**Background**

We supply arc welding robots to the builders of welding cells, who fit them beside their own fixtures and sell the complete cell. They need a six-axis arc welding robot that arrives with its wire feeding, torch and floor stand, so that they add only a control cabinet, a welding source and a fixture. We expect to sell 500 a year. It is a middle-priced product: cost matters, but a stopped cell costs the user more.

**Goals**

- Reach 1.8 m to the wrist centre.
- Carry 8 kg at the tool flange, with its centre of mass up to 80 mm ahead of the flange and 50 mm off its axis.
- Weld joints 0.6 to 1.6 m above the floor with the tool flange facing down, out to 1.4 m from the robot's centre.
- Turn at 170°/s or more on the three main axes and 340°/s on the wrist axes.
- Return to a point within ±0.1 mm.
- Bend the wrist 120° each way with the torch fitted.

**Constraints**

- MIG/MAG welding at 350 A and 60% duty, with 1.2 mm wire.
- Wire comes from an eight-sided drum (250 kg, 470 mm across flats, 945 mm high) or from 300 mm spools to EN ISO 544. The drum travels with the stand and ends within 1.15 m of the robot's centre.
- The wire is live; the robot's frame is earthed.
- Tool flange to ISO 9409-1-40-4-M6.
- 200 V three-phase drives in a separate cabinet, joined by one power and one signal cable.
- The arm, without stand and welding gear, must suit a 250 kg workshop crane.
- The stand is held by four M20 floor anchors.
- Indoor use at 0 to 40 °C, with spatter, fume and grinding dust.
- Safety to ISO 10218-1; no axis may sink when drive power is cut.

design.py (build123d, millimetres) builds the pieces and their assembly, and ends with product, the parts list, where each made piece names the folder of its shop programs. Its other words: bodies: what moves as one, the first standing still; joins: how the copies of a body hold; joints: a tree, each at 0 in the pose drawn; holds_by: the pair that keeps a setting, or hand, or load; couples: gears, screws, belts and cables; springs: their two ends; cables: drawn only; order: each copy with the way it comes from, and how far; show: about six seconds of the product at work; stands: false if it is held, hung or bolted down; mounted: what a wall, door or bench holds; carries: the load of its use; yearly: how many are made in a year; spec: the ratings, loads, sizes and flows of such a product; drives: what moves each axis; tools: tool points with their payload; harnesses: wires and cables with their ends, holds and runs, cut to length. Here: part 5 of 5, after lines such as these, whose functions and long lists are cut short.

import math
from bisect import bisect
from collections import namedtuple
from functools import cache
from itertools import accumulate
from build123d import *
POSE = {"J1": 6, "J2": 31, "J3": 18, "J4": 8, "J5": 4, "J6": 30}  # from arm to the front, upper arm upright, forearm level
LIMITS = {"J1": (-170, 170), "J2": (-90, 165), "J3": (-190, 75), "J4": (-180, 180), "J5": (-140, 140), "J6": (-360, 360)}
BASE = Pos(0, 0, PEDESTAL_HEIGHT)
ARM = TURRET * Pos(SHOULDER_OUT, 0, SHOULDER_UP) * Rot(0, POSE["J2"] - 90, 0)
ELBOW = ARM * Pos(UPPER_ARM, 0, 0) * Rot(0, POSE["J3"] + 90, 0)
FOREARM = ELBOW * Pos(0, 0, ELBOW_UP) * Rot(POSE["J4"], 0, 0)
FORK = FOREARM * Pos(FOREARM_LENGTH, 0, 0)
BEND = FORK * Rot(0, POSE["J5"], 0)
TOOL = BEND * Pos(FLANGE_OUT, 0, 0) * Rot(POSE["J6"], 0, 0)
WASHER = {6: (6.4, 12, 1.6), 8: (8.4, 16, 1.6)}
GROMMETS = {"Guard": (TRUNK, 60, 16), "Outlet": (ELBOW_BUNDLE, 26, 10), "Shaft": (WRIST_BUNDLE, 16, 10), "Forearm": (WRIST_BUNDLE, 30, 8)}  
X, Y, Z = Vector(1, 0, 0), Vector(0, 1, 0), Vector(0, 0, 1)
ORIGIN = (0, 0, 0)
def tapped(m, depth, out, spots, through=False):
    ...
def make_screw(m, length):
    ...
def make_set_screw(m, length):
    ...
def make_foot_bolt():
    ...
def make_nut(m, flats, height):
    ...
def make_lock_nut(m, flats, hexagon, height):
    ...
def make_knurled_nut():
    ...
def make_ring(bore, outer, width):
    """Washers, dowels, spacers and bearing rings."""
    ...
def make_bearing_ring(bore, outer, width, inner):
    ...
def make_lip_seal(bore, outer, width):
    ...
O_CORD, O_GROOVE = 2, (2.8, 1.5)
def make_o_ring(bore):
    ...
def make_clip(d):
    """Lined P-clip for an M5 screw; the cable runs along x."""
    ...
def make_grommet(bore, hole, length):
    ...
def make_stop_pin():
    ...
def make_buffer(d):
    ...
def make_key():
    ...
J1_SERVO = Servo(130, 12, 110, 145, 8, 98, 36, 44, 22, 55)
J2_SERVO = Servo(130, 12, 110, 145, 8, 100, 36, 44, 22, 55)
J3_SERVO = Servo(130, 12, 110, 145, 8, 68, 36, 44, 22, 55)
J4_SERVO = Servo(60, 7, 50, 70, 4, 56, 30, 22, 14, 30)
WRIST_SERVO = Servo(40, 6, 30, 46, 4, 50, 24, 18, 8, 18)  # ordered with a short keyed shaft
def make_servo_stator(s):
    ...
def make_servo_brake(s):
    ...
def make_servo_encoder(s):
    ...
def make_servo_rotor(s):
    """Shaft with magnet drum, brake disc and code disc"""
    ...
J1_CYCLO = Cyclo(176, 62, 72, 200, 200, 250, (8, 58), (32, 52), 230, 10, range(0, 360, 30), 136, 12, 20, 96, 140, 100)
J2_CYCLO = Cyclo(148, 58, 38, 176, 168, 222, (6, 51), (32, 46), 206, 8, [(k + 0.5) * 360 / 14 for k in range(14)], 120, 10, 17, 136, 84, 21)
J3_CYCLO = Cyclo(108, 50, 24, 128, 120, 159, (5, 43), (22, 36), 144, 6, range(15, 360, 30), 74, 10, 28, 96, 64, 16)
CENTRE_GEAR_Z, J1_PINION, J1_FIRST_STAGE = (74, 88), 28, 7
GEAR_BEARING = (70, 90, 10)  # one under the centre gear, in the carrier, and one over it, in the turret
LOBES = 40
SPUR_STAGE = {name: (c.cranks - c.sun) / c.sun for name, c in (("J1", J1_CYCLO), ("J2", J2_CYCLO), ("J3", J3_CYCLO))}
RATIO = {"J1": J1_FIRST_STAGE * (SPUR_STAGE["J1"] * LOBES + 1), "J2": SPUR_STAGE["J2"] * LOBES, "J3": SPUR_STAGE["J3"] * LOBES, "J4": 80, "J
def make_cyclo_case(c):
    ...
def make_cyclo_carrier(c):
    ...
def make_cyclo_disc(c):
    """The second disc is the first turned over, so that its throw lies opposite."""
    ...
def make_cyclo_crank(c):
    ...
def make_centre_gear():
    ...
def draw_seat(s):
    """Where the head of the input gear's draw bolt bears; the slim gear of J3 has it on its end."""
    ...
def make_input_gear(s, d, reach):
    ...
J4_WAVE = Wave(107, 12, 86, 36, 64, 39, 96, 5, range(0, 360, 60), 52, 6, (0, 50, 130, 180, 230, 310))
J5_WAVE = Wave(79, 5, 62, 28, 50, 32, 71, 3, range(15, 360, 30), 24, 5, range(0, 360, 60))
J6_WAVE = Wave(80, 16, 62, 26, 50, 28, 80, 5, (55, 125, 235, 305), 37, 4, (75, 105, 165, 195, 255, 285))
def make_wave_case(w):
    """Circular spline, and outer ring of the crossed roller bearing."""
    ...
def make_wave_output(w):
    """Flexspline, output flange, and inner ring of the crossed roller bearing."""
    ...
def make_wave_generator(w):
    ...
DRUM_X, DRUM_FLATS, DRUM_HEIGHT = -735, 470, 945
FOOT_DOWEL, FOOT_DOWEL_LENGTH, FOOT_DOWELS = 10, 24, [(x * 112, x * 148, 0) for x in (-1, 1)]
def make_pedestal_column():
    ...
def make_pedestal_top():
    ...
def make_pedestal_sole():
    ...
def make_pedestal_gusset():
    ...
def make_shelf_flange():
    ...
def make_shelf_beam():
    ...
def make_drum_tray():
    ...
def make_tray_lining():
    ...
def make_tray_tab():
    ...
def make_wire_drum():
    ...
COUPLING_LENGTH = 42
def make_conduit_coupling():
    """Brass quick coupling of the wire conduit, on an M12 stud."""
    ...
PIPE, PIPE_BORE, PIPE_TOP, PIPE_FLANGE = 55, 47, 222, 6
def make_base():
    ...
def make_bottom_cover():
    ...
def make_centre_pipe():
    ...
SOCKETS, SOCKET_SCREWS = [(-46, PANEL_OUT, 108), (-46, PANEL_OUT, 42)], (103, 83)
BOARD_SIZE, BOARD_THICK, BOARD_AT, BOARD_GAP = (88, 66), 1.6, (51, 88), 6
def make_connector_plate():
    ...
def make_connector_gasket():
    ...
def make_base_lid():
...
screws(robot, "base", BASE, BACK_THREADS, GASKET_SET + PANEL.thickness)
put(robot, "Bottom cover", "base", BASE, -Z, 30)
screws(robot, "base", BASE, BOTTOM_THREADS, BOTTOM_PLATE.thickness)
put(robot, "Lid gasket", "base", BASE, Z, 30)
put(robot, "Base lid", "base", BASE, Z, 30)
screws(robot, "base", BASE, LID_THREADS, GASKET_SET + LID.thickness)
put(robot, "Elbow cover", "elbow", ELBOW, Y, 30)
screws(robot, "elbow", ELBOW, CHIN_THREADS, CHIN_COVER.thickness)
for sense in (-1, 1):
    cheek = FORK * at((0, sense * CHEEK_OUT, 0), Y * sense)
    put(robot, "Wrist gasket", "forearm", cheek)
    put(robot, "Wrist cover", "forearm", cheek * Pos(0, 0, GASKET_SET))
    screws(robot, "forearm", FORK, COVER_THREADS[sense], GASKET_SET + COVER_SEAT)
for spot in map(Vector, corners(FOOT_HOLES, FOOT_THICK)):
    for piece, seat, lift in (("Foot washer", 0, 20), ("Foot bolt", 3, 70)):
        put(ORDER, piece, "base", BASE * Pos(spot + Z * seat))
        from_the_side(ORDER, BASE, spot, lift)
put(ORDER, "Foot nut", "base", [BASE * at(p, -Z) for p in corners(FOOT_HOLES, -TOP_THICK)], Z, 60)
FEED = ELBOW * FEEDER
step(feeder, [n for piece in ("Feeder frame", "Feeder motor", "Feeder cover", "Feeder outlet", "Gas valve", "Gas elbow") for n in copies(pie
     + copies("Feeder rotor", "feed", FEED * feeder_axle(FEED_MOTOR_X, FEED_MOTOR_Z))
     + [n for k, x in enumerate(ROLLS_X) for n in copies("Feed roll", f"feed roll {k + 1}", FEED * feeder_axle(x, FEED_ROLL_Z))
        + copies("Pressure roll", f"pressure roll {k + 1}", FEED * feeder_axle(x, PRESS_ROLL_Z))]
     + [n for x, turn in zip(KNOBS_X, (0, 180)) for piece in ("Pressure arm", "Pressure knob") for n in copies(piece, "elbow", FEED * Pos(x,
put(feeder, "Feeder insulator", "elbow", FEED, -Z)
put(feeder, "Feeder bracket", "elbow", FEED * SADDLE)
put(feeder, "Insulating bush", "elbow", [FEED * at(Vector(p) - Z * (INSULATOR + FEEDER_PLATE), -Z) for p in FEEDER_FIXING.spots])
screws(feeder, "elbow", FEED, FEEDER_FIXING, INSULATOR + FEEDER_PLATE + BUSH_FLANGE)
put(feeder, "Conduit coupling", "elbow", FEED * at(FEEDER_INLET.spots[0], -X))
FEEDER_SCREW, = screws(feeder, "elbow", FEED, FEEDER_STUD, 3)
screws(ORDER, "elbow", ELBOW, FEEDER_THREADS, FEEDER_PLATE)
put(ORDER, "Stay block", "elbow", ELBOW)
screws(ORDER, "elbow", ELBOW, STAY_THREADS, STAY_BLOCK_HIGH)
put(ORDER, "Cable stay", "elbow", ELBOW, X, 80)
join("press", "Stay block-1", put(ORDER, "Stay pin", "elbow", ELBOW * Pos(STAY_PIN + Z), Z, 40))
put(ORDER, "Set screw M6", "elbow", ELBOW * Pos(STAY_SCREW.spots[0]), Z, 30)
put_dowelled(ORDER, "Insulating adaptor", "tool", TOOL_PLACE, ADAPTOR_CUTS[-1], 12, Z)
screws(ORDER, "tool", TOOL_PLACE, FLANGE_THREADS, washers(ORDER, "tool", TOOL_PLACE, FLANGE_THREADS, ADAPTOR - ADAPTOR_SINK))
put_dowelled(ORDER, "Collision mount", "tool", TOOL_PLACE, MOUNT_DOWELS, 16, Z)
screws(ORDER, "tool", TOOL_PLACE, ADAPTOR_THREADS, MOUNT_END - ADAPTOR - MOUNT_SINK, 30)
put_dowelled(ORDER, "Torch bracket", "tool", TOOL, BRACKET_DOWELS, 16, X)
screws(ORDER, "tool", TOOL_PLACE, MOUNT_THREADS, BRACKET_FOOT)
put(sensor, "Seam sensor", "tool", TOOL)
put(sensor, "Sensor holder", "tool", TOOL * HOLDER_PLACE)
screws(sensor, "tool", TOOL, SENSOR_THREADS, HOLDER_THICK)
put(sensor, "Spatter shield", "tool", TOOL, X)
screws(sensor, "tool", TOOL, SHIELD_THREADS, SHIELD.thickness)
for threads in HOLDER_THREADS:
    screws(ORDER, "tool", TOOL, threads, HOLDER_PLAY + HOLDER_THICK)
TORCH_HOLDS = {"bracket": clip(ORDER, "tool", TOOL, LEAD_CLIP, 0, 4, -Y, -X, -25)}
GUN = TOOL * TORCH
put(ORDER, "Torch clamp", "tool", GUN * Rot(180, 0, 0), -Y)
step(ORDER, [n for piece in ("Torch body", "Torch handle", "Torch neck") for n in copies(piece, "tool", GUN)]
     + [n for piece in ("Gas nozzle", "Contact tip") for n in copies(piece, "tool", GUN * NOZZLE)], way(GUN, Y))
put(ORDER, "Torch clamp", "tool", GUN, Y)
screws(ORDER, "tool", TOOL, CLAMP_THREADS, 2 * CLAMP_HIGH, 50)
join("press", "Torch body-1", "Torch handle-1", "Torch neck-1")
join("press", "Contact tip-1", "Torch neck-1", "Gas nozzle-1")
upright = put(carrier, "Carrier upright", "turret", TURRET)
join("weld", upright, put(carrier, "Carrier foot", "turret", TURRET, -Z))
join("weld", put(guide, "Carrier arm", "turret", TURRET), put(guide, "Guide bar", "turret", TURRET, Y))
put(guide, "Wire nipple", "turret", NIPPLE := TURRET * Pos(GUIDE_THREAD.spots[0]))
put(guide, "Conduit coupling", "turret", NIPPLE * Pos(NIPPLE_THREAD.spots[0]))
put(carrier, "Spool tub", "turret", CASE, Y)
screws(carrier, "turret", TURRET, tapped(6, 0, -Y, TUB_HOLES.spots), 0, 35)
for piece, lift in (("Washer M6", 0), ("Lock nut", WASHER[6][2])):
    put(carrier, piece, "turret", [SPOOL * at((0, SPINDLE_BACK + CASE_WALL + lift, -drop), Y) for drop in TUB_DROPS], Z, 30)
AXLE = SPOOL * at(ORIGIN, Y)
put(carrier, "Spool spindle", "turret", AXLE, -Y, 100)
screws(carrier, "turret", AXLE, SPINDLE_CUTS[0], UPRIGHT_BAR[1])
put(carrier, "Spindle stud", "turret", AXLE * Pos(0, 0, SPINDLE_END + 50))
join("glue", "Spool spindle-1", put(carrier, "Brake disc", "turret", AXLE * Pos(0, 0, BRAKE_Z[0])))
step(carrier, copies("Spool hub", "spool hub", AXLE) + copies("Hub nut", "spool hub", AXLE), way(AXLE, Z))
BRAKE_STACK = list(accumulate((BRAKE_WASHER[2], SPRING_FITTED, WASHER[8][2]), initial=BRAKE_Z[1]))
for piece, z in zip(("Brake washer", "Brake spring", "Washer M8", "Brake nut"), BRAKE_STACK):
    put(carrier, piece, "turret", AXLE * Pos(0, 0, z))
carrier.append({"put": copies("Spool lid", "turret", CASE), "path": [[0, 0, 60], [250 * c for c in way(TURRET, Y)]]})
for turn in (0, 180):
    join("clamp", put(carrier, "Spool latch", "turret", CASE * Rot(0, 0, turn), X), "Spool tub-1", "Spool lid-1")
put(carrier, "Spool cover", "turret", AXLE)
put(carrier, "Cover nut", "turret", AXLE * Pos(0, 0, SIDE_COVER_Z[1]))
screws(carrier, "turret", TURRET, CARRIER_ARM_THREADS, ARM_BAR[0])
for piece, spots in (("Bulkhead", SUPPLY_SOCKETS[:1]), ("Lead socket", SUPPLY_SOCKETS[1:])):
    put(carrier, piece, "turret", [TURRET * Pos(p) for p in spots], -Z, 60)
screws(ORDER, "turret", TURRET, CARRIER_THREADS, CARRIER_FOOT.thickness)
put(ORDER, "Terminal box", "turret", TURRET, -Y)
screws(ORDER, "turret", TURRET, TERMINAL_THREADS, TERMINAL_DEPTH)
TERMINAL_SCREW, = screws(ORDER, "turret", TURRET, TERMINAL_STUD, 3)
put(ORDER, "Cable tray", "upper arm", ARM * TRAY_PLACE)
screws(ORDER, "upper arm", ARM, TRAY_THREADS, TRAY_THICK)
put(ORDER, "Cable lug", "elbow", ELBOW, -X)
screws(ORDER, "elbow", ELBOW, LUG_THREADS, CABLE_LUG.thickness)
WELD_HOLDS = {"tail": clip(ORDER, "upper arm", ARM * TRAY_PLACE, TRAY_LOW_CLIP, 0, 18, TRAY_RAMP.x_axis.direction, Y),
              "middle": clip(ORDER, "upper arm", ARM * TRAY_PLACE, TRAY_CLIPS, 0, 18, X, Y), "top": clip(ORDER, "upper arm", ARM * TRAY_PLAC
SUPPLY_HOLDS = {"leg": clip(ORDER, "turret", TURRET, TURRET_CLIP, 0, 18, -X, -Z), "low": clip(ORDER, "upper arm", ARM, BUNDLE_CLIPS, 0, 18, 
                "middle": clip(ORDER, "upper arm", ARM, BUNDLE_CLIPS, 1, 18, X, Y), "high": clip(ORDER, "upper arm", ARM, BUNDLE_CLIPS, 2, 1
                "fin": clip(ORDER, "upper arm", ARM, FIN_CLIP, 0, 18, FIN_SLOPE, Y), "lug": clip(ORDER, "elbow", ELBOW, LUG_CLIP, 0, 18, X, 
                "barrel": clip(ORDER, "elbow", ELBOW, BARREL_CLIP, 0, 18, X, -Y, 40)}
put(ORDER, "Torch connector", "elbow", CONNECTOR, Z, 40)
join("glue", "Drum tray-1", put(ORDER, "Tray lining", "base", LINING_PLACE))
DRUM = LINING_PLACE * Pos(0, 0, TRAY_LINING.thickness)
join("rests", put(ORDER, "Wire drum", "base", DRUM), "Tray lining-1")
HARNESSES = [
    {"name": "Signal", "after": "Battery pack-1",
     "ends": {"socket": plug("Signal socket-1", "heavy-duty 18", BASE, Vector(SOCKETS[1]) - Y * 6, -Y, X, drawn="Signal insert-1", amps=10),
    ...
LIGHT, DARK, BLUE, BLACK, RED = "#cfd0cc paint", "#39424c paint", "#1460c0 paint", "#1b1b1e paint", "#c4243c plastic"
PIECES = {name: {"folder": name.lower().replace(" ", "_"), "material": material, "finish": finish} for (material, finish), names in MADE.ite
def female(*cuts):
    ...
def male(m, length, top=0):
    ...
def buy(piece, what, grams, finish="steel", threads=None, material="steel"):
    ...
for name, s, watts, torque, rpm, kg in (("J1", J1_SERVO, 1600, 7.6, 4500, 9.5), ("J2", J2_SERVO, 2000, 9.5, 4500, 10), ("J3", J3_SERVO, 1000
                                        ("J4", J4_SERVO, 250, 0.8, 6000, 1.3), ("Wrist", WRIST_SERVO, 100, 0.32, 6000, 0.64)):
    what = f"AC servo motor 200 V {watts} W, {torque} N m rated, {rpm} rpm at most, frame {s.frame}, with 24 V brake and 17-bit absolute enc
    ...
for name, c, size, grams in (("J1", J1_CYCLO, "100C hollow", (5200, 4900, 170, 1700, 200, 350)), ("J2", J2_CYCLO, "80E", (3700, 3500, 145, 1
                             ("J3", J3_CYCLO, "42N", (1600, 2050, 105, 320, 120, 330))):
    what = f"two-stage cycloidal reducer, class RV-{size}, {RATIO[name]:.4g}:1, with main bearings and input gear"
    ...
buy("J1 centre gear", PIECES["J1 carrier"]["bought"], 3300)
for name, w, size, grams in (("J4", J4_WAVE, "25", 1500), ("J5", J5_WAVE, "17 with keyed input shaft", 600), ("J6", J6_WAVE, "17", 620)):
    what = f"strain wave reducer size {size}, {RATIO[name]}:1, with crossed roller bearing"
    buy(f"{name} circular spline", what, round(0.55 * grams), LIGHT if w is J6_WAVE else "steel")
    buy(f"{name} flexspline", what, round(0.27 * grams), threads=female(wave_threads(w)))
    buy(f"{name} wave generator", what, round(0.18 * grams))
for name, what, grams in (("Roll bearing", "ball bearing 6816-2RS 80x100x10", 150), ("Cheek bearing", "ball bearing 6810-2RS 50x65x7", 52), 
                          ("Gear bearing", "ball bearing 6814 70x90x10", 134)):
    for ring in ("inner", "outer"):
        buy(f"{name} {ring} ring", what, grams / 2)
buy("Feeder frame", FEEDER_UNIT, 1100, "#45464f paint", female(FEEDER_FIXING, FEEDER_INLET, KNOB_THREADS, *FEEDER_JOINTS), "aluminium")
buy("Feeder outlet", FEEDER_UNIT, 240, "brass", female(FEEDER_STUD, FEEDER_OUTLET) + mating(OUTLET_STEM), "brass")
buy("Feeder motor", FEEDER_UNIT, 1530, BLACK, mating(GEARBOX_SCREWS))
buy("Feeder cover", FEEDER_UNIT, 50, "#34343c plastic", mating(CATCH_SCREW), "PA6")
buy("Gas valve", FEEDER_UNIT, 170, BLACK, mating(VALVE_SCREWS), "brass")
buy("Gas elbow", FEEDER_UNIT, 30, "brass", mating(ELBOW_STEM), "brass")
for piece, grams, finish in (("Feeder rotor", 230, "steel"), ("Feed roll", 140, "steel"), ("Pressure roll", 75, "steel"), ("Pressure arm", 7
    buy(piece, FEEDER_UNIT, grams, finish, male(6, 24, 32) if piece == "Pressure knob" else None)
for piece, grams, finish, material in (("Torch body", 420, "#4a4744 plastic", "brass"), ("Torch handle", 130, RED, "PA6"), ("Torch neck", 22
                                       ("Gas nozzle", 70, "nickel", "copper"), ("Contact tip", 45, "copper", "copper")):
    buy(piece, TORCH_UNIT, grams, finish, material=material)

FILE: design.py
for name, what, grams in (("Power", "16 B, modular, 6 crimp contacts 690 V 40 A, 20 of 500 V 16 A, and a leading earth contact", 190), ("Signal", "10 B, 18 crimp contacts 250 V 10 A", 110)):
    buy(f"{name} socket", f"heavy-duty bulkhead socket size {what}", grams, "#8b9096 paint", material="aluminium")
    buy(f"{name} insert", PIECES[f"{name} socket"]["bought"], 60, "grey plastic", material="PC")
buy("Torch connector", "central connector of the torch cable, 350 A", 300, RED, male(16, 10), "brass")
buy("Collision mount", "sprung collision mount with 24 V switch", 450, "aluminium", female(MOUNT_THREADS), "aluminium")
buy("Seam sensor", "laser seam sensor 24 V 3 W", 200, BLACK, female(SENSOR_THREADS, SHIELD_THREADS), "aluminium")
buy("Terminal box", "insulated welding terminal box 400 A", 600, "#4b4a50 plastic", female(TERMINAL_STUD), "PBT-GF30")
buy("Conduit coupling", "quick coupling for wire conduit, M12", 110, "brass", male(12, 12), "brass")
buy("Bulkhead", "swivel elbow bulkhead M16 for gas", 50, "nickel", male(16, 10 + BULKHEAD_HEIGHT, BULKHEAD_HEIGHT), "brass")
buy("Lead socket", "angled bulkhead feed-through M12 A-coded, 8 poles 30 V 2 A, IP67", 40, "nickel", male(16, 14, 4), "brass")
buy("Wire nipple", "insulating wire inlet nipple M16, for an M12 coupling", 10, "#c9b98f plastic", male(16, UPRIGHT_BAR[1]) + female(NIPPLE_THREAD), "PA6")
HUB_UNIT = "insulating hub for wire spools S 300, with drive pin and screwed retaining nut"
buy("Spool hub", HUB_UNIT, 220, "black plastic", male(HUB, HUB_NUT, HUB_END), "PA6")
buy("Hub nut", HUB_UNIT, 30, "black plastic", female(tapped(HUB, HUB_NUT, Z, [(0, 0, HUB_END)])), "PA6")
buy("Brake disc", "fibre friction washer 25.5 x 62 x 2", 7, "#6b4a36 plastic", material="phenolic laminate")
buy("Brake washer", "large washer 8.4 x 32 x 2", 12, "zinc steel")
buy("Key", "parallel key DIN 6885 A 2x2x8", 0.3)
buy("Circlip", "circlip for bores DIN 472 19x1", 0.8, "blackened steel")
buy("Keeper washer", "large washer ISO 7093, 3.2 x 9 x 0.8", 0.35, "zinc steel")
buy("Stop post", "hexagon pillar M10 x 96", 190, "blackened steel", male(10, 13))
buy("Servo lamp", "LED signal lamp 24 V 0.5 W, M12, with a two-pin socket", 12, "#c8d21e plastic", male(12, LAMP_STEM), "PC")
buy("Battery pack", "lithium battery pack 3.6 V 2.4 Ah in a holder, with leads", 30, "black plastic", material="ABS")
buy("Spool latch", "toggle latch clip, 56 wide", 25, "zinc steel")
buy("Conduit gland", "ball-joint fitting M32 x 1.5 for conduit 20", 25, "black plastic", male(GLAND_THREAD, 12), "PA6")
buy("Insulating bush", "flanged insulating bush M6", 1, "white plastic", material="PA6")
buy("Board spacer", "spacer 3.2 x 6 x 6", 0.2, "white plastic", material="PA6")
buy("Pulley", "timing pulley 3M, 24 teeth, bore 8", 10, "aluminium", female(PULLEY_SCREW), "aluminium")
buy("Mitre gear", "carburised mitre gear, module 1, 20 teeth, bore 8", 18, threads=female(BEVEL_SCREW))
for piece, what, grams in (("Pipe seal", "lip seal 55x72x8", 20), ("Roll seal", "lip seal 85x105x8", 35),
                           *((f"{name} grommet", f"split clamping grommet for {bore} mm, in a hole of {hole}", hole ** 2 // 70) for name, (bore, hole, _) in GROMMETS.items()),
                           ("J5 belt", "timing belt 306-3M-6", 5), ("J6 belt", "timing belt 414-3M-6", 6)):
    buy(piece, what, grams, "black rubber", material="rubber NBR")
for d in (34, 44):
    buy(f"Buffer {d}", f"urethane stop cap {d} x 18, 90 Shore A, a tight fit on a pin of 24", d - 20, "#8b9096 plastic", material="TPU")
PIECES |= {f"O-ring {bore}": {"bought": f"ORING {bore}x{O_CORD}"} for bore in sorted(O_RINGS)}
PIECES |= {f"Screw M{m}x{length}": {"bought": f"ISO4762 M{m}x{length}"} for m, length in sorted(SCREWS)}
PIECES |= {piece: {"bought": what} for piece, what in (
    ("Foot bolt", "ISO4017 M16x65"), ("Foot nut", "ISO4032 M16"), ("Foot washer", "ISO7089 M16"), ("Foot dowel", f"ISO2338 {FOOT_DOWEL}x{FOOT_DOWEL_LENGTH}"), ("Dowel 6", "ISO2338 6x12"), ("Lock nut", "ISO7040 M6"),
    ("Dowel 5", "ISO2338 5x16"), ("Washer M8", "ISO7089 M8"), ("Brake nut", "ISO7040 M8"), ("Cover nut", "DIN466 M8"), ("Spindle stud", "ROD M8x65"),
    ("Washer M6", "ISO7089 M6"), ("Stay pin", "ISO2338 5x24"), ("Grease plug", "ISO4026 M10x10"), ("Set screw M3", "ISO4026 M3x4"), ("Set screw M6", "ISO4026 M6x8"))}
for d in sorted(CLIPS):
    buy(f"Clip {d}", f"lined P-clip for {d} mm", 4 + d // 2, "zinc steel")
PIECES["Wire drum"] = {"bought": "drum of welding wire 1.2 mm, 250 kg", "prop": True, "grams": 250000, "finish": "#cf1c38 paint", "material": "steel"}

if __name__ == "__main__":
    def placed(piece, shape):
        return [place * shape for place in PLACES[piece]]

    assembly = Compound(children=[
        *placed("Pedestal sole", make_pedestal_sole()),  # Pedestal sole
        *placed("Pedestal column", make_pedestal_column()),  # Pedestal column
        *placed("Pedestal gusset", make_pedestal_gusset()),  # Pedestal gusset
        *placed("Pedestal top", make_pedestal_top()),  # Pedestal top
        *placed("Shelf beam", make_shelf_beam()),  # Shelf beam
        *placed("Shelf flange", make_shelf_flange()),  # Shelf flange
        *placed("Drum tray", make_drum_tray()),  # Drum tray
        *placed("Tray tab", make_tray_tab()),  # Tray tab
        *placed("Foot dowel", make_ring(0, FOOT_DOWEL, FOOT_DOWEL_LENGTH)),  # Foot dowel
        *placed("J1 reducer case", make_cyclo_case(J1_CYCLO)),  # J1 reducer case
        *placed("J1 carrier", make_cyclo_carrier(J1_CYCLO)),  # J1 carrier
        *placed("J1 main bearing", make_ring(J1_CYCLO.carrier - 8, J1_CYCLO.carrier + 8, 5)),  # J1 main bearing
        *placed("J1 cycloid disc", make_cyclo_disc(J1_CYCLO)),  # J1 cycloid disc
        *placed("J1 crank", make_cyclo_crank(J1_CYCLO)),  # J1 crank
        *placed("J1 centre gear", make_centre_gear()),  # J1 centre gear
        *placed("Gear bearing inner ring", make_bearing_ring(*GEAR_BEARING, True)),  # Gear bearing inner ring
        *placed("Gear bearing outer ring", make_bearing_ring(*GEAR_BEARING, False)),  # Gear bearing outer ring
        *placed("O-ring 204", make_o_ring(204)),  # O-ring 204
        *placed("O-ring 96", make_o_ring(96)),  # O-ring 96
        *placed("Turret", make_turret()),  # Turret
        *placed("Pipe seal", make_lip_seal(PIPE, 72, 8)),  # Pipe seal
        *placed("Base", make_base()),  # Base
        *placed("Stop pin", make_stop_pin()),  # Stop pin
        *placed("Buffer 34", make_buffer(34)),  # Buffer 34
        *placed("Centre pipe", make_centre_pipe()),  # Centre pipe
        *placed("O-ring 52", make_o_ring(52)),  # O-ring 52
        *placed("Foot washer", make_ring(17, 30, 3)),  # Foot washer
        *placed("Foot bolt", make_foot_bolt()),  # Foot bolt
        *placed("Foot nut", make_nut(16, 24, 14.8)),  # Foot nut
        *placed("J1 motor", make_servo_stator(J1_SERVO)),  # J1 motor
        *placed("J1 brake", make_servo_brake(J1_SERVO)),  # J1 brake
        *placed("J1 encoder", make_servo_encoder(J1_SERVO)),  # J1 encoder
        *placed("J1 rotor", make_servo_rotor(J1_SERVO)),  # J1 rotor
        *placed("O-ring 114", make_o_ring(114)),  # O-ring 114
        *placed("J1 input gear", make_input_gear(J1_SERVO, J1_PINION, 102)),  # J1 input gear
        *placed("Stop post", make_stop_post()),  # Stop post
        *placed("Grease plug", make_set_screw(10, 10)),  # Grease plug
        *placed("J2 reducer case", make_cyclo_case(J2_CYCLO)),  # J2 reducer case
        *placed("J2 carrier", make_cyclo_carrier(J2_CYCLO)),  # J2 carrier
        *placed("J2 main bearing", make_ring(J2_CYCLO.carrier - 8, J2_CYCLO.carrier + 8, 5)),  # J2 main bearing
        *placed("J2 cycloid disc", make_cyclo_disc(J2_CYCLO)),  # J2 cycloid disc
        *placed("J2 crank", make_cyclo_crank(J2_CYCLO)),  # J2 crank
        *placed("O-ring 172", make_o_ring(172)),  # O-ring 172
        *placed("O-ring 136", make_o_ring(136)),  # O-ring 136
        *placed("J2 motor", make_servo_stator(J2_SERVO)),  # J2 motor
        *placed("J2 brake", make_servo_brake(J2_SERVO)),  # J2 brake
        *placed("J2 encoder", make_servo_encoder(J2_SERVO)),  # J2 encoder
        *placed("J2 rotor", make_servo_rotor(J2_SERVO)),  # J2 rotor
        *placed("J2 input gear", make_input_gear(J2_SERVO, J2_CYCLO.sun, 95)),  # J2 input gear
        *placed("Upper arm", make_upper_arm()),  # Upper arm
        *placed("Core cover", make_core_cover()),  # Core cover
        *placed("Buffer 44", make_buffer(44)),  # Buffer 44
        *placed("Washer M8", make_ring(*WASHER[8])),  # Washer M8
        *placed("J3 reducer case", make_cyclo_case(J3_CYCLO)),  # J3 reducer case
        *placed("J3 carrier", make_cyclo_carrier(J3_CYCLO)),  # J3 carrier
        *placed("J3 main bearing", make_ring(J3_CYCLO.carrier - 8, J3_CYCLO.carrier + 8, 5)),  # J3 main bearing
        *placed("J3 cycloid disc", make_cyclo_disc(J3_CYCLO)),  # J3 cycloid disc
        *placed("J3 crank", make_cyclo_crank(J3_CYCLO)),  # J3 crank
        *placed("O-ring 124", make_o_ring(124)),  # O-ring 124
        *placed("Elbow housing", make_elbow_housing()),  # Elbow housing
        *placed("J3 clamp ring", make_j3_clamp_ring()),  # J3 clamp ring
        *placed("J3 motor", make_servo_stator(J3_SERVO)),  # J3 motor
        *placed("J3 brake", make_servo_brake(J3_SERVO)),  # J3 brake
        *placed("J3 encoder", make_servo_encoder(J3_SERVO)),  # J3 encoder
        *placed("J3 rotor", make_servo_rotor(J3_SERVO)),  # J3 rotor
        *placed("J3 input gear", make_input_gear(J3_SERVO, J3_CYCLO.sun, draw_seat(J3_SERVO))),  # J3 input gear
        *placed("J4 circular spline", make_wave_case(J4_WAVE)),  # J4 circular spline
        *placed("J4 flexspline", make_wave_output(J4_WAVE)),  # J4 flexspline
        *placed("J4 wave generator", make_wave_generator(J4_WAVE)),  # J4 wave generator
        *placed("Roll cap", make_roll_cap()),  # Roll cap
        *placed("J4 motor", make_servo_stator(J4_SERVO)),  # J4 motor
        *placed("J4 brake", make_servo_brake(J4_SERVO)),  # J4 brake
        *placed("J4 encoder", make_servo_encoder(J4_SERVO)),  # J4 encoder
        *placed("J4 rotor", make_servo_rotor(J4_SERVO)),  # J4 rotor
        *placed("Roll shaft", make_roll_shaft()),  # Roll shaft
        *placed("Roll seal", make_lip_seal(*ROLL_SEAL)),  # Roll seal
        *placed("Roll bearing inner ring", make_bearing_ring(*ROLL_BEARING, True)),  # Roll bearing inner ring
        *placed("Roll bearing outer ring", make_bearing_ring(*ROLL_BEARING, False)),  # Roll bearing outer ring
        *placed("Shaft grommet", make_grommet(*GROMMETS["Shaft"])),  # Shaft grommet
        *placed("Forearm grommet", make_grommet(*GROMMETS["Forearm"])),  # Forearm grommet
        *placed("Wrist fork", make_wrist_fork()),  # Wrist fork
        *placed("Bend housing", make_bend_housing()),  # Bend housing
        *placed("J5 circular spline", make_wave_case(J5_WAVE)),  # J5 circular spline
        *placed("J5 flexspline", make_wave_output(J5_WAVE)),  # J5 flexspline
        *placed("J5 wave generator", make_wave_generator(J5_WAVE)),  # J5 wave generator
        *placed("J5 clamp ring", make_j5_clamp_ring()),  # J5 clamp ring
        *placed("Key", make_key()),  # Key
        *placed("Bevel shaft", make_bevel_shaft()),  # Bevel shaft
        *placed("Bevel bearing inner ring", make_bearing_ring(*BEVEL_BEARING, True)),  # Bevel bearing inner ring
        *placed("Bevel bearing outer ring", make_bearing_ring(*BEVEL_BEARING, False)),  # Bevel bearing outer ring
        *placed("Bevel cartridge", make_bevel_cartridge()),  # Bevel cartridge
        *placed("Circlip", make_circlip()),  # Circlip
        *placed("Mitre gear", make_mitre_gear()),  # Mitre gear
        *placed("Set screw M3", make_set_screw(3, 4)),  # Set screw M3
        *placed("Cheek bearing inner ring", make_bearing_ring(*CHEEK_BEARING, True)),  # Cheek bearing inner ring
        *placed("Cheek bearing outer ring", make_bearing_ring(*CHEEK_BEARING, False)),  # Cheek bearing outer ring
        *placed("Keeper washer", make_ring(*KEEPER_WASHER)),  # Keeper washer
        *placed("J6 circular spline", make_wave_case(J6_WAVE)),  # J6 circular spline
        *placed("J6 flexspline", make_wave_output(J6_WAVE)),  # J6 flexspline
        *placed("J6 wave generator", make_wave_generator(J6_WAVE)),  # J6 wave generator
        *placed("Tool flange", make_tool_flange()),  # Tool flange
        *placed("Wrist motor", make_servo_stator(WRIST_SERVO)),  # Wrist motor
        *placed("Wrist brake", make_servo_brake(WRIST_SERVO)),  # Wrist brake
        *placed("Wrist encoder", make_servo_encoder(WRIST_SERVO)),  # Wrist encoder
        *placed("Wrist rotor", make_servo_rotor(WRIST_SERVO)),  # Wrist rotor
        *placed("Motor plate", make_motor_plate()),  # Motor plate
        *placed("Pulley", make_pulley()),  # Pulley
        *placed("J5 belt", make_belt(J5_MOTOR_X)),  # J5 belt
        *placed("J6 belt", make_belt(J6_MOTOR_X)),  # J6 belt
        *placed("Forearm", make_forearm()),  # Forearm
        *placed("Harness mast", make_harness_mast()),  # Harness mast
        *placed("Guard tube", make_guard_tube()),  # Guard tube
        *placed("Guard grommet", make_grommet(*GROMMETS["Guard"])),  # Guard grommet
        *placed("Conduit gland", make_conduit_gland()),  # Conduit gland
        *placed("Outlet grommet", make_grommet(*GROMMETS["Outlet"])),  # Outlet grommet
        *placed("Servo lamp", make_lamp()),  # Servo lamp
        *placed("Connector gasket", make_connector_gasket()),  # Connector gasket
        *placed("Connector plate", make_connector_plate()),  # Connector plate
        *placed("Power socket", make_socket_housing(SOCKET_SCREWS[0])),  # Power socket
        *placed("Power insert", make_socket_insert(SOCKET_SCREWS[0], (-15, (2, 3), (15, 10), 4), (15, (4, 5), (6.5, 6), 2.5))),  # Power insert
        *placed("Signal socket", make_socket_housing(SOCKET_SCREWS[1])),  # Signal socket
        *placed("Signal insert", make_socket_insert(SOCKET_SCREWS[1], (0, (6, 3), (9.6, 12), 2.4))),  # Signal insert
        *placed("Board spacer", make_ring(3.2, 6, BOARD_GAP)),  # Board spacer
        *placed("Encoder board", make_encoder_board()),  # Encoder board
        *placed("Battery pack", make_battery_pack()),  # Battery pack
        *placed("Bottom cover", make_bottom_cover()),  # Bottom cover
        *placed("Lid gasket", make_lid_gasket()),  # Lid gasket
        *placed("Base lid", make_base_lid()),  # Base lid
        *placed("Elbow cover", make_elbow_cover()),  # Elbow cover
        *placed("Wrist gasket", make_wrist_gasket()),  # Wrist gasket
        *placed("Wrist cover", make_wrist_cover()),  # Wrist cover
        *placed("Feeder frame", make_feeder_frame()),  # Feeder frame
        *placed("Feeder motor", make_feeder_motor()),  # Feeder motor
        *placed("Feeder cover", make_feeder_cover()),  # Feeder cover
        *placed("Feeder outlet", make_feeder_outlet()),  # Feeder outlet
        *placed("Gas valve", make_gas_valve()),  # Gas valve
        *placed("Gas elbow", make_gas_elbow()),  # Gas elbow
        *placed("Feeder rotor", make_feeder_rotor()),  # Feeder rotor
        *placed("Feed roll", make_feed_roll(FEED_ROLL)),  # Feed roll
        *placed("Pressure roll", make_feed_roll(PRESS_ROLL)),  # Pressure roll
        *placed("Pressure arm", make_pressure_arm()),  # Pressure arm
        *placed("Pressure knob", make_pressure_knob()),  # Pressure knob
        *placed("Feeder insulator", make_feeder_insulator()),  # Feeder insulator
        *placed("Feeder bracket", make_feeder_bracket()),  # Feeder bracket
        *placed("Insulating bush", make_insulating_bush()),  # Insulating bush
        *placed("Conduit coupling", make_conduit_coupling()),  # Conduit coupling
        *placed("Stay block", make_stay_block()),  # Stay block
        *placed("Cable stay", make_cable_stay()),  # Cable stay
        *placed("Stay pin", make_ring(0, 5, 24)),  # Stay pin
        *placed("Set screw M6", make_set_screw(6, 8)),  # Set screw M6
        *placed("Dowel 6", make_ring(0, 6, 12)),  # Dowel 6
        *placed("Dowel 5", make_ring(0, 5, 16)),  # Dowel 5
        *placed("Insulating adaptor", make_insulating_adaptor()),  # Insulating adaptor
        *placed("Washer M6", make_ring(*WASHER[6])),  # Washer M6
        *placed("Collision mount", make_collision_mount()),  # Collision mount
        *placed("Torch bracket", make_torch_bracket()),  # Torch bracket
        *placed("Seam sensor", make_seam_sensor()),  # Seam sensor
        *placed("Sensor holder", make_sensor_holder()),  # Sensor holder
        *placed("Spatter shield", make_spatter_shield()),  # Spatter shield
        *placed("Torch clamp", make_torch_clamp()),  # Torch clamp
        *placed("Torch body", make_torch_body()),  # Torch body
        *placed("Torch handle", make_torch_handle()),  # Torch handle
        *placed("Torch neck", make_torch_neck()),  # Torch neck
        *placed("Gas nozzle", make_gas_nozzle()),  # Gas nozzle
        *placed("Contact tip", make_contact_tip()),  # Contact tip
        *placed("Carrier upright", make_carrier_upright()),  # Carrier upright
        *placed("Carrier foot", make_carrier_foot()),  # Carrier foot
        *placed("Carrier arm", make_carrier_arm()),  # Carrier arm
        *placed("Guide bar", make_guide_bar()),  # Guide bar
        *placed("Spool tub", make_spool_tub()),  # Spool tub
        *placed("Lock nut", make_lock_nut(6, 10, 5.2, 7)),  # Lock nut
        *placed("Spool spindle", make_spool_spindle()),  # Spool spindle
        *placed("Spindle stud", make_spindle_stud()),  # Spindle stud
        *placed("Brake disc", make_ring(*BRAKE_DISC)),  # Brake disc
        *placed("Spool hub", make_spool_hub()),  # Spool hub
        *placed("Hub nut", make_hub_nut()),  # Hub nut
        *placed("Brake washer", make_ring(*BRAKE_WASHER)),  # Brake washer
        *placed("Brake spring", make_brake_spring()),  # Brake spring
        *placed("Brake nut", make_lock_nut(8, 13, 6.8, 9.2)),  # Brake nut
        *placed("Spool cover", make_spool_cover()),  # Spool cover
        *placed("Cover nut", make_knurled_nut()),  # Cover nut
        *placed("Wire nipple", make_wire_nipple()),  # Wire nipple
        *placed("Spool lid", make_spool_lid()),  # Spool lid
        *placed("Spool latch", make_spool_latch()),  # Spool latch
        *placed("Bulkhead", make_bulkhead()),  # Bulkhead
        *placed("Lead socket", make_lead_socket()),  # Lead socket
        *placed("Terminal box", make_terminal_box()),  # Terminal box
        *placed("Cable tray", make_cable_tray()),  # Cable tray
        *placed("Cable lug", make_cable_lug()),  # Cable lug
        *placed("Torch connector", make_torch_connector()),  # Torch connector
        *placed("Tray lining", make_tray_lining()),  # Tray lining
        *placed("Wire drum", make_wire_drum()),  # Wire drum
        *placed("Clip 3", make_clip(3)),  # Clip 3
        *placed("Clip 4", make_clip(4)),  # Clip 4
        *placed("Clip 7", make_clip(7)),  # Clip 7
        *placed("Clip 9", make_clip(9)),  # Clip 9
        *placed("Clip 13", make_clip(13)),  # Clip 13
        *placed("Clip 17", make_clip(17)),  # Clip 17
        *placed("Clip 18", make_clip(18)),  # Clip 18
        *placed("Clip 27", make_clip(27)),  # Clip 27
        *placed("Screw M3x6", make_screw(3, 6)),  # Screw M3x6
        *placed("Screw M3x8", make_screw(3, 8)),  # Screw M3x8
        *placed("Screw M3x10", make_screw(3, 10)),  # Screw M3x10
        *placed("Screw M3x12", make_screw(3, 12)),  # Screw M3x12
        *placed("Screw M3x16", make_screw(3, 16)),  # Screw M3x16
        *placed("Screw M4x8", make_screw(4, 8)),  # Screw M4x8
        *placed("Screw M4x10", make_screw(4, 10)),  # Screw M4x10
        *placed("Screw M4x14", make_screw(4, 14)),  # Screw M4x14
        *placed("Screw M5x6", make_screw(5, 6)),  # Screw M5x6
        *placed("Screw M5x8", make_screw(5, 8)),  # Screw M5x8
        *placed("Screw M5x10", make_screw(5, 10)),  # Screw M5x10
        *placed("Screw M5x12", make_screw(5, 12)),  # Screw M5x12
        *placed("Screw M5x14", make_screw(5, 14)),  # Screw M5x14
        *placed("Screw M5x18", make_screw(5, 18)),  # Screw M5x18
        *placed("Screw M5x20", make_screw(5, 20)),  # Screw M5x20
        *placed("Screw M5x30", make_screw(5, 30)),  # Screw M5x30
        *placed("Screw M5x35", make_screw(5, 35)),  # Screw M5x35
        *placed("Screw M5x50", make_screw(5, 50)),  # Screw M5x50
        *placed("Screw M6x12", make_screw(6, 12)),  # Screw M6x12
        *placed("Screw M6x14", make_screw(6, 14)),  # Screw M6x14
        *placed("Screw M6x16", make_screw(6, 16)),  # Screw M6x16
        *placed("Screw M6x18", make_screw(6, 18)),  # Screw M6x18
        *placed("Screw M6x20", make_screw(6, 20)),  # Screw M6x20
        *placed("Screw M6x25", make_screw(6, 25)),  # Screw M6x25
        *placed("Screw M6x35", make_screw(6, 35)),  # Screw M6x35
        *placed("Screw M6x65", make_screw(6, 65)),  # Screw M6x65
        *placed("Screw M6x130", make_screw(6, 130)),  # Screw M6x130
        *placed("Screw M8x18", make_screw(8, 18)),  # Screw M8x18
        *placed("Screw M8x22", make_screw(8, 22)),  # Screw M8x22
        *placed("Screw M8x25", make_screw(8, 25)),  # Screw M8x25
        *placed("Screw M8x30", make_screw(8, 30)),  # Screw M8x30
        *placed("Screw M10x16", make_screw(10, 16)),  # Screw M10x16
        *placed("Screw M10x22", make_screw(10, 22)),  # Screw M10x22
        *placed("Screw M10x35", make_screw(10, 35)),  # Screw M10x35
        *placed("Screw M10x40", make_screw(10, 40)),  # Screw M10x40
        *placed("Screw M10x60", make_screw(10, 60)),  # Screw M10x60
        *placed("Screw M12x50", make_screw(12, 50)),  # Screw M12x50
    ])

def hinge(name, on, moves, frame, axis):
    limits = {"range": [end - POSE[name] for end in LIMITS[name]]} if name in LIMITS else {}
    return {"name": name, "type": "hinge", "on": on, "moves": moves, "at": point(frame, ORIGIN), "axis": way(frame, axis)} | limits


def unit(follows, drive, ratio, follower, driver):
    return {"follows": follows, "drive": drive, "ratio": ratio, "between": [follower, driver], "unit": True}


CRANK_BODIES = {"J1": "base", "J2": "turret", "J3": "elbow"}

product = {
    "name": "Six-axis arc welding robot, 1.8 m, 8 kg",
    "yearly": 500,
    "pieces": PIECES,
    "bodies": BODIES,
    "joins": JOINS,
    "joints": [
        hinge("J1", "base", "turret", J1_CASE * Pos(0, 0, 30), Z), hinge("J2", "turret", "upper arm", ARM * Pos(0, BOSS_Y, 0), Y),
        hinge("J3", "upper arm", "elbow", ELBOW * Pos(0, -70, 0), Y), hinge("J4", "elbow", "forearm", FOREARM * Pos(68, 0, 0), X),
        hinge("J5", "forearm", "bend housing", FORK, Y), hinge("J6", "bend housing", "tool", BEND * Pos(80, 0, 0), X),
        hinge("J1 centre gear", "base", "J1 centre gear", J1_PLACE * Pos(0, 0, 55), Z), hinge("J1 rotor", "turret", "J1 rotor", J1_MOTOR, Z),
        hinge("J2 rotor", "turret", "J2 rotor", J2_MOTOR, Z), hinge("J3 rotor", "elbow", "J3 rotor", J3_MOTOR, Z), hinge("J4 rotor", "elbow", "J4 rotor", J4_MOTOR, Z),
        hinge("J5 input", "forearm", "J5 input", J5_PLACE, Z), hinge("J5 rotor", "forearm", "J5 rotor", WRIST_MOTORS["J5"], -Z),
        hinge("J6 input", "bend housing", "J6 input", ALONG * Pos(0, 0, 38), Z), hinge("J6 cross shaft", "bend housing", "J6 cross shaft", ACROSS * Pos(0, 0, 38), Z),
        hinge("J6 rotor", "forearm", "J6 rotor", WRIST_MOTORS["J6"], Z),
        *(hinge(f"{name} crank {k}", on, f"{name} crank {k}", place * Pos(0, 0, 12), Z) for name, on in CRANK_BODIES.items() for k, place in enumerate(PLACES[f"{name} crank"], 1)),
        hinge("spool", "turret", "spool hub", AXLE, Z) | {"holds_by": ["Brake disc-1", "Spool hub-1"]},
        hinge("feed", "elbow", "feed", FEED * feeder_axle(FEED_MOTOR_X, FEED_MOTOR_Z), Z),
        *(hinge(f"{roll} {k + 1}", "elbow", f"{roll} {k + 1}", FEED * feeder_axle(x, z), Z) for k, x in enumerate(ROLLS_X) for roll, z in (("feed roll", FEED_ROLL_Z), ("pressure roll", PRESS_ROLL_Z)))],
    "couples": [
        *(unit(f"{name} crank {k}", name, sense * LOBES, f"{name} crank-{k}", f"{name} {output}-1")
          for name, sense, output in (("J1", 1, "reducer case"), ("J2", -1, "reducer case"), ("J3", 1, "carrier")) for k in (1, 2, 3)),
        unit("J1 centre gear", "J1 crank 1", -SPUR_STAGE["J1"], "J1 centre gear-1", "J1 crank-1"),
        unit("J1 rotor", "J1 centre gear", RATIO["J1"] / SPUR_STAGE["J1"] / LOBES, "J1 input gear-1", "J1 centre gear-1"),  # 7:1, and the turret's own turn
        *(unit(f"{name} rotor", f"{name} crank 1", -SPUR_STAGE[name], f"{name} input gear-1", f"{name} crank-1") for name in ("J2", "J3")),
        unit("J4 rotor", "J4", -RATIO["J4"], "J4 wave generator-1", "J4 flexspline-1"), unit("J5 input", "J5", -RATIO["J5"], "J5 wave generator-1", "J5 flexspline-1"),
        unit("J6 input", "J6", -RATIO["J6"], "J6 wave generator-1", "J6 flexspline-1"),
        {"follows": "J5 rotor", "drive": "J5 input", "between": ["Pulley-1", "Pulley-2"], "belt": "J5 belt-1"},
        {"follows": "J6 cross shaft", "drive": "J6 input", "ratio": -1, "between": ["Mitre gear-1", "Mitre gear-2"]},
        {"follows": "J6 rotor", "drive": "J6 cross shaft", "between": ["Pulley-3", "Pulley-4"], "belt": "J6 belt-1"},
        *(unit(f"feed roll {k}", "feed", -FEED_PINION / FEED_ROLL, f"Feed roll-{k}", "Feeder rotor-1") for k in (1, 2)),
        *({"follows": f"pressure roll {k}", "drive": f"feed roll {k}", "between": [f"Pressure roll-{k}", f"Feed roll-{k}"], "friction": True} for k in (1, 2))],  # geared, and turning on the wire
    "drives": [  # within motor torque x ratio x 0.8 (cycloidal) or 0.65 to 0.7 (strain wave); the motors give three times their rating for seconds
        {"joint": "J1", "by": ["J1 motor-1", "J1 rotor-1"], "rated": 600, "peak": 1300, "speed": 195, "brake": True},
        {"joint": "J2", "by": ["J2 motor-1", "J2 rotor-1"], "rated": 784, "peak": 1900, "speed": 197, "brake": True},
        {"joint": "J3", "by": ["J3 motor-1", "J3 rotor-1"], "rated": 400, "peak": 1000, "speed": 205, "brake": True},
        {"joint": "J4", "by": ["J4 motor-1", "J4 rotor-1"], "rated": 44, "peak": 130, "speed": 385, "brake": True},
        {"joint": "J5", "by": ["Wrist motor-1", "Wrist rotor-1"], "rated": 17.6, "peak": 50, "speed": 375, "brake": True},
        {"joint": "J6", "by": ["Wrist motor-2", "Wrist rotor-2"], "rated": 10.4, "peak": 31, "speed": 624, "brake": True, "with": "J5"},
        {"joint": "feed", "by": ["Feeder motor-1", "Feeder rotor-1"], "rated": 1.2, "peak": 3.5, "speed": 1600}],
    "springs": [{"copy": "Brake spring-1", "from": ["turret", point(AXLE, 0, 0, BRAKE_STACK[1])], "to": ["turret", point(AXLE, 0, 0, BRAKE_STACK[2])]}],
    "tools": [{"on": "Tool flange-1", "at": point(TOOL, ORIGIN), "payload_kg": 8}],
    "order": ORDER,
    "harnesses": HARNESSES,
    # Supply, all from the controller's cabinet through the two sockets of the base:
    #   motors: six servo stages on 200 V three-phase; J1 9 A, J2 10 A, J3 6 A, J4 2 A, J5 and J6 1.1 A; harnesses Arm and Wrist
    #   brakes: 24 V from the brake relays, 0.9 A each on J1 to J3, 0.35 A on J4 to J6; the servo lamp, 24 V 20 mA; harnesses Arm and Wrist
    #   encoders: 5 V, 0.1 A each, and 3.6 V from the battery pack, through the encoder board; harnesses Signal, Battery, Arm and Wrist; the screens are earthed in the cabinet
    #   the stop buttons and the gate switch open the cabinet's contactors on two channels, so that drives and brakes lose their supply
    # From the welding source, through the terminal box and the bulkheads of the turret:
    #   arc: 350 A at 60% duty, harnesses Welding and Torch; feeder motor 24 V 2 A, its encoder, gas valve, collision switch and seam sensor 24 V, harnesses Supply and Torch
    # The conduit guides the welding wire from the drum to the feeder. It is 2.4 m long and bows out behind the arm; its couplings come 2 m apart at most
    "cables": [
        {"d": 14, "finish": "#b4243c plastic", "through": [
            ["base", point(DRUM, 0, 0, DRUM_HEIGHT + COUPLING_LENGTH), [0, 0, 1]], ["base", point(BASE, -705, 60, 830), way(BASE, 4, 4, 3)], ["base", point(BASE, 65, 590, 825), way(BASE, 10, -3, 3)],
            ["elbow", point(ELBOW, -535, 170, -165), way(ELBOW, 3, -4, 9)], ["elbow", point(FEED, Vector(FEEDER_INLET.spots[0]) - X * COUPLING_LENGTH), way(FEED, X)]]}],
    "show": [
        {"move": {"J1": 7, "J6": -15, "feed": 720}, "seconds": 1.2, "steady": True},
        {"move": {"J1": 25, "J2": -22, "J3": -8, "J4": 35, "J5": 70, "J6": 30}, "seconds": 1.2},
        {"move": {"J1": -20, "J2": -12, "J3": 14, "J4": -30, "J5": -72, "J6": -40}, "seconds": 1.4},
        {"move": {"J1": -12, "J2": 5, "J3": -8, "J4": 0, "J5": 8, "J6": 10}, "seconds": 1},
        {"move": {"J1": 0, "J2": 0, "J3": 0, "J5": 0, "J6": 0, "feed": 1440}, "seconds": 1.4, "steady": True}],
    "stands": False,
    "mounted": ["Pedestal sole-1"],  # on four M20 anchors of the floor
    "carries": [{"on": ["Drum tray-1"], "newtons": 2500}],
    # 215 kg for the arm; the pedestal with its shelf, 155 kg, and the welding gear, 22 kg, are estimates
    "spec": {"grams": 392000, "volts": 200, "watts": 5050, "mates": [["Tool flange-1", "PCD 40"]],
             "flows": [{"of": "shielding gas", "bar": 0.5, "in": point(GUN, ORIGIN), "out": point(GUN * NOZZLE, 5.5, 0, WIRE_TIP - STICK_OUT - 4), "bore": 2}]},
}
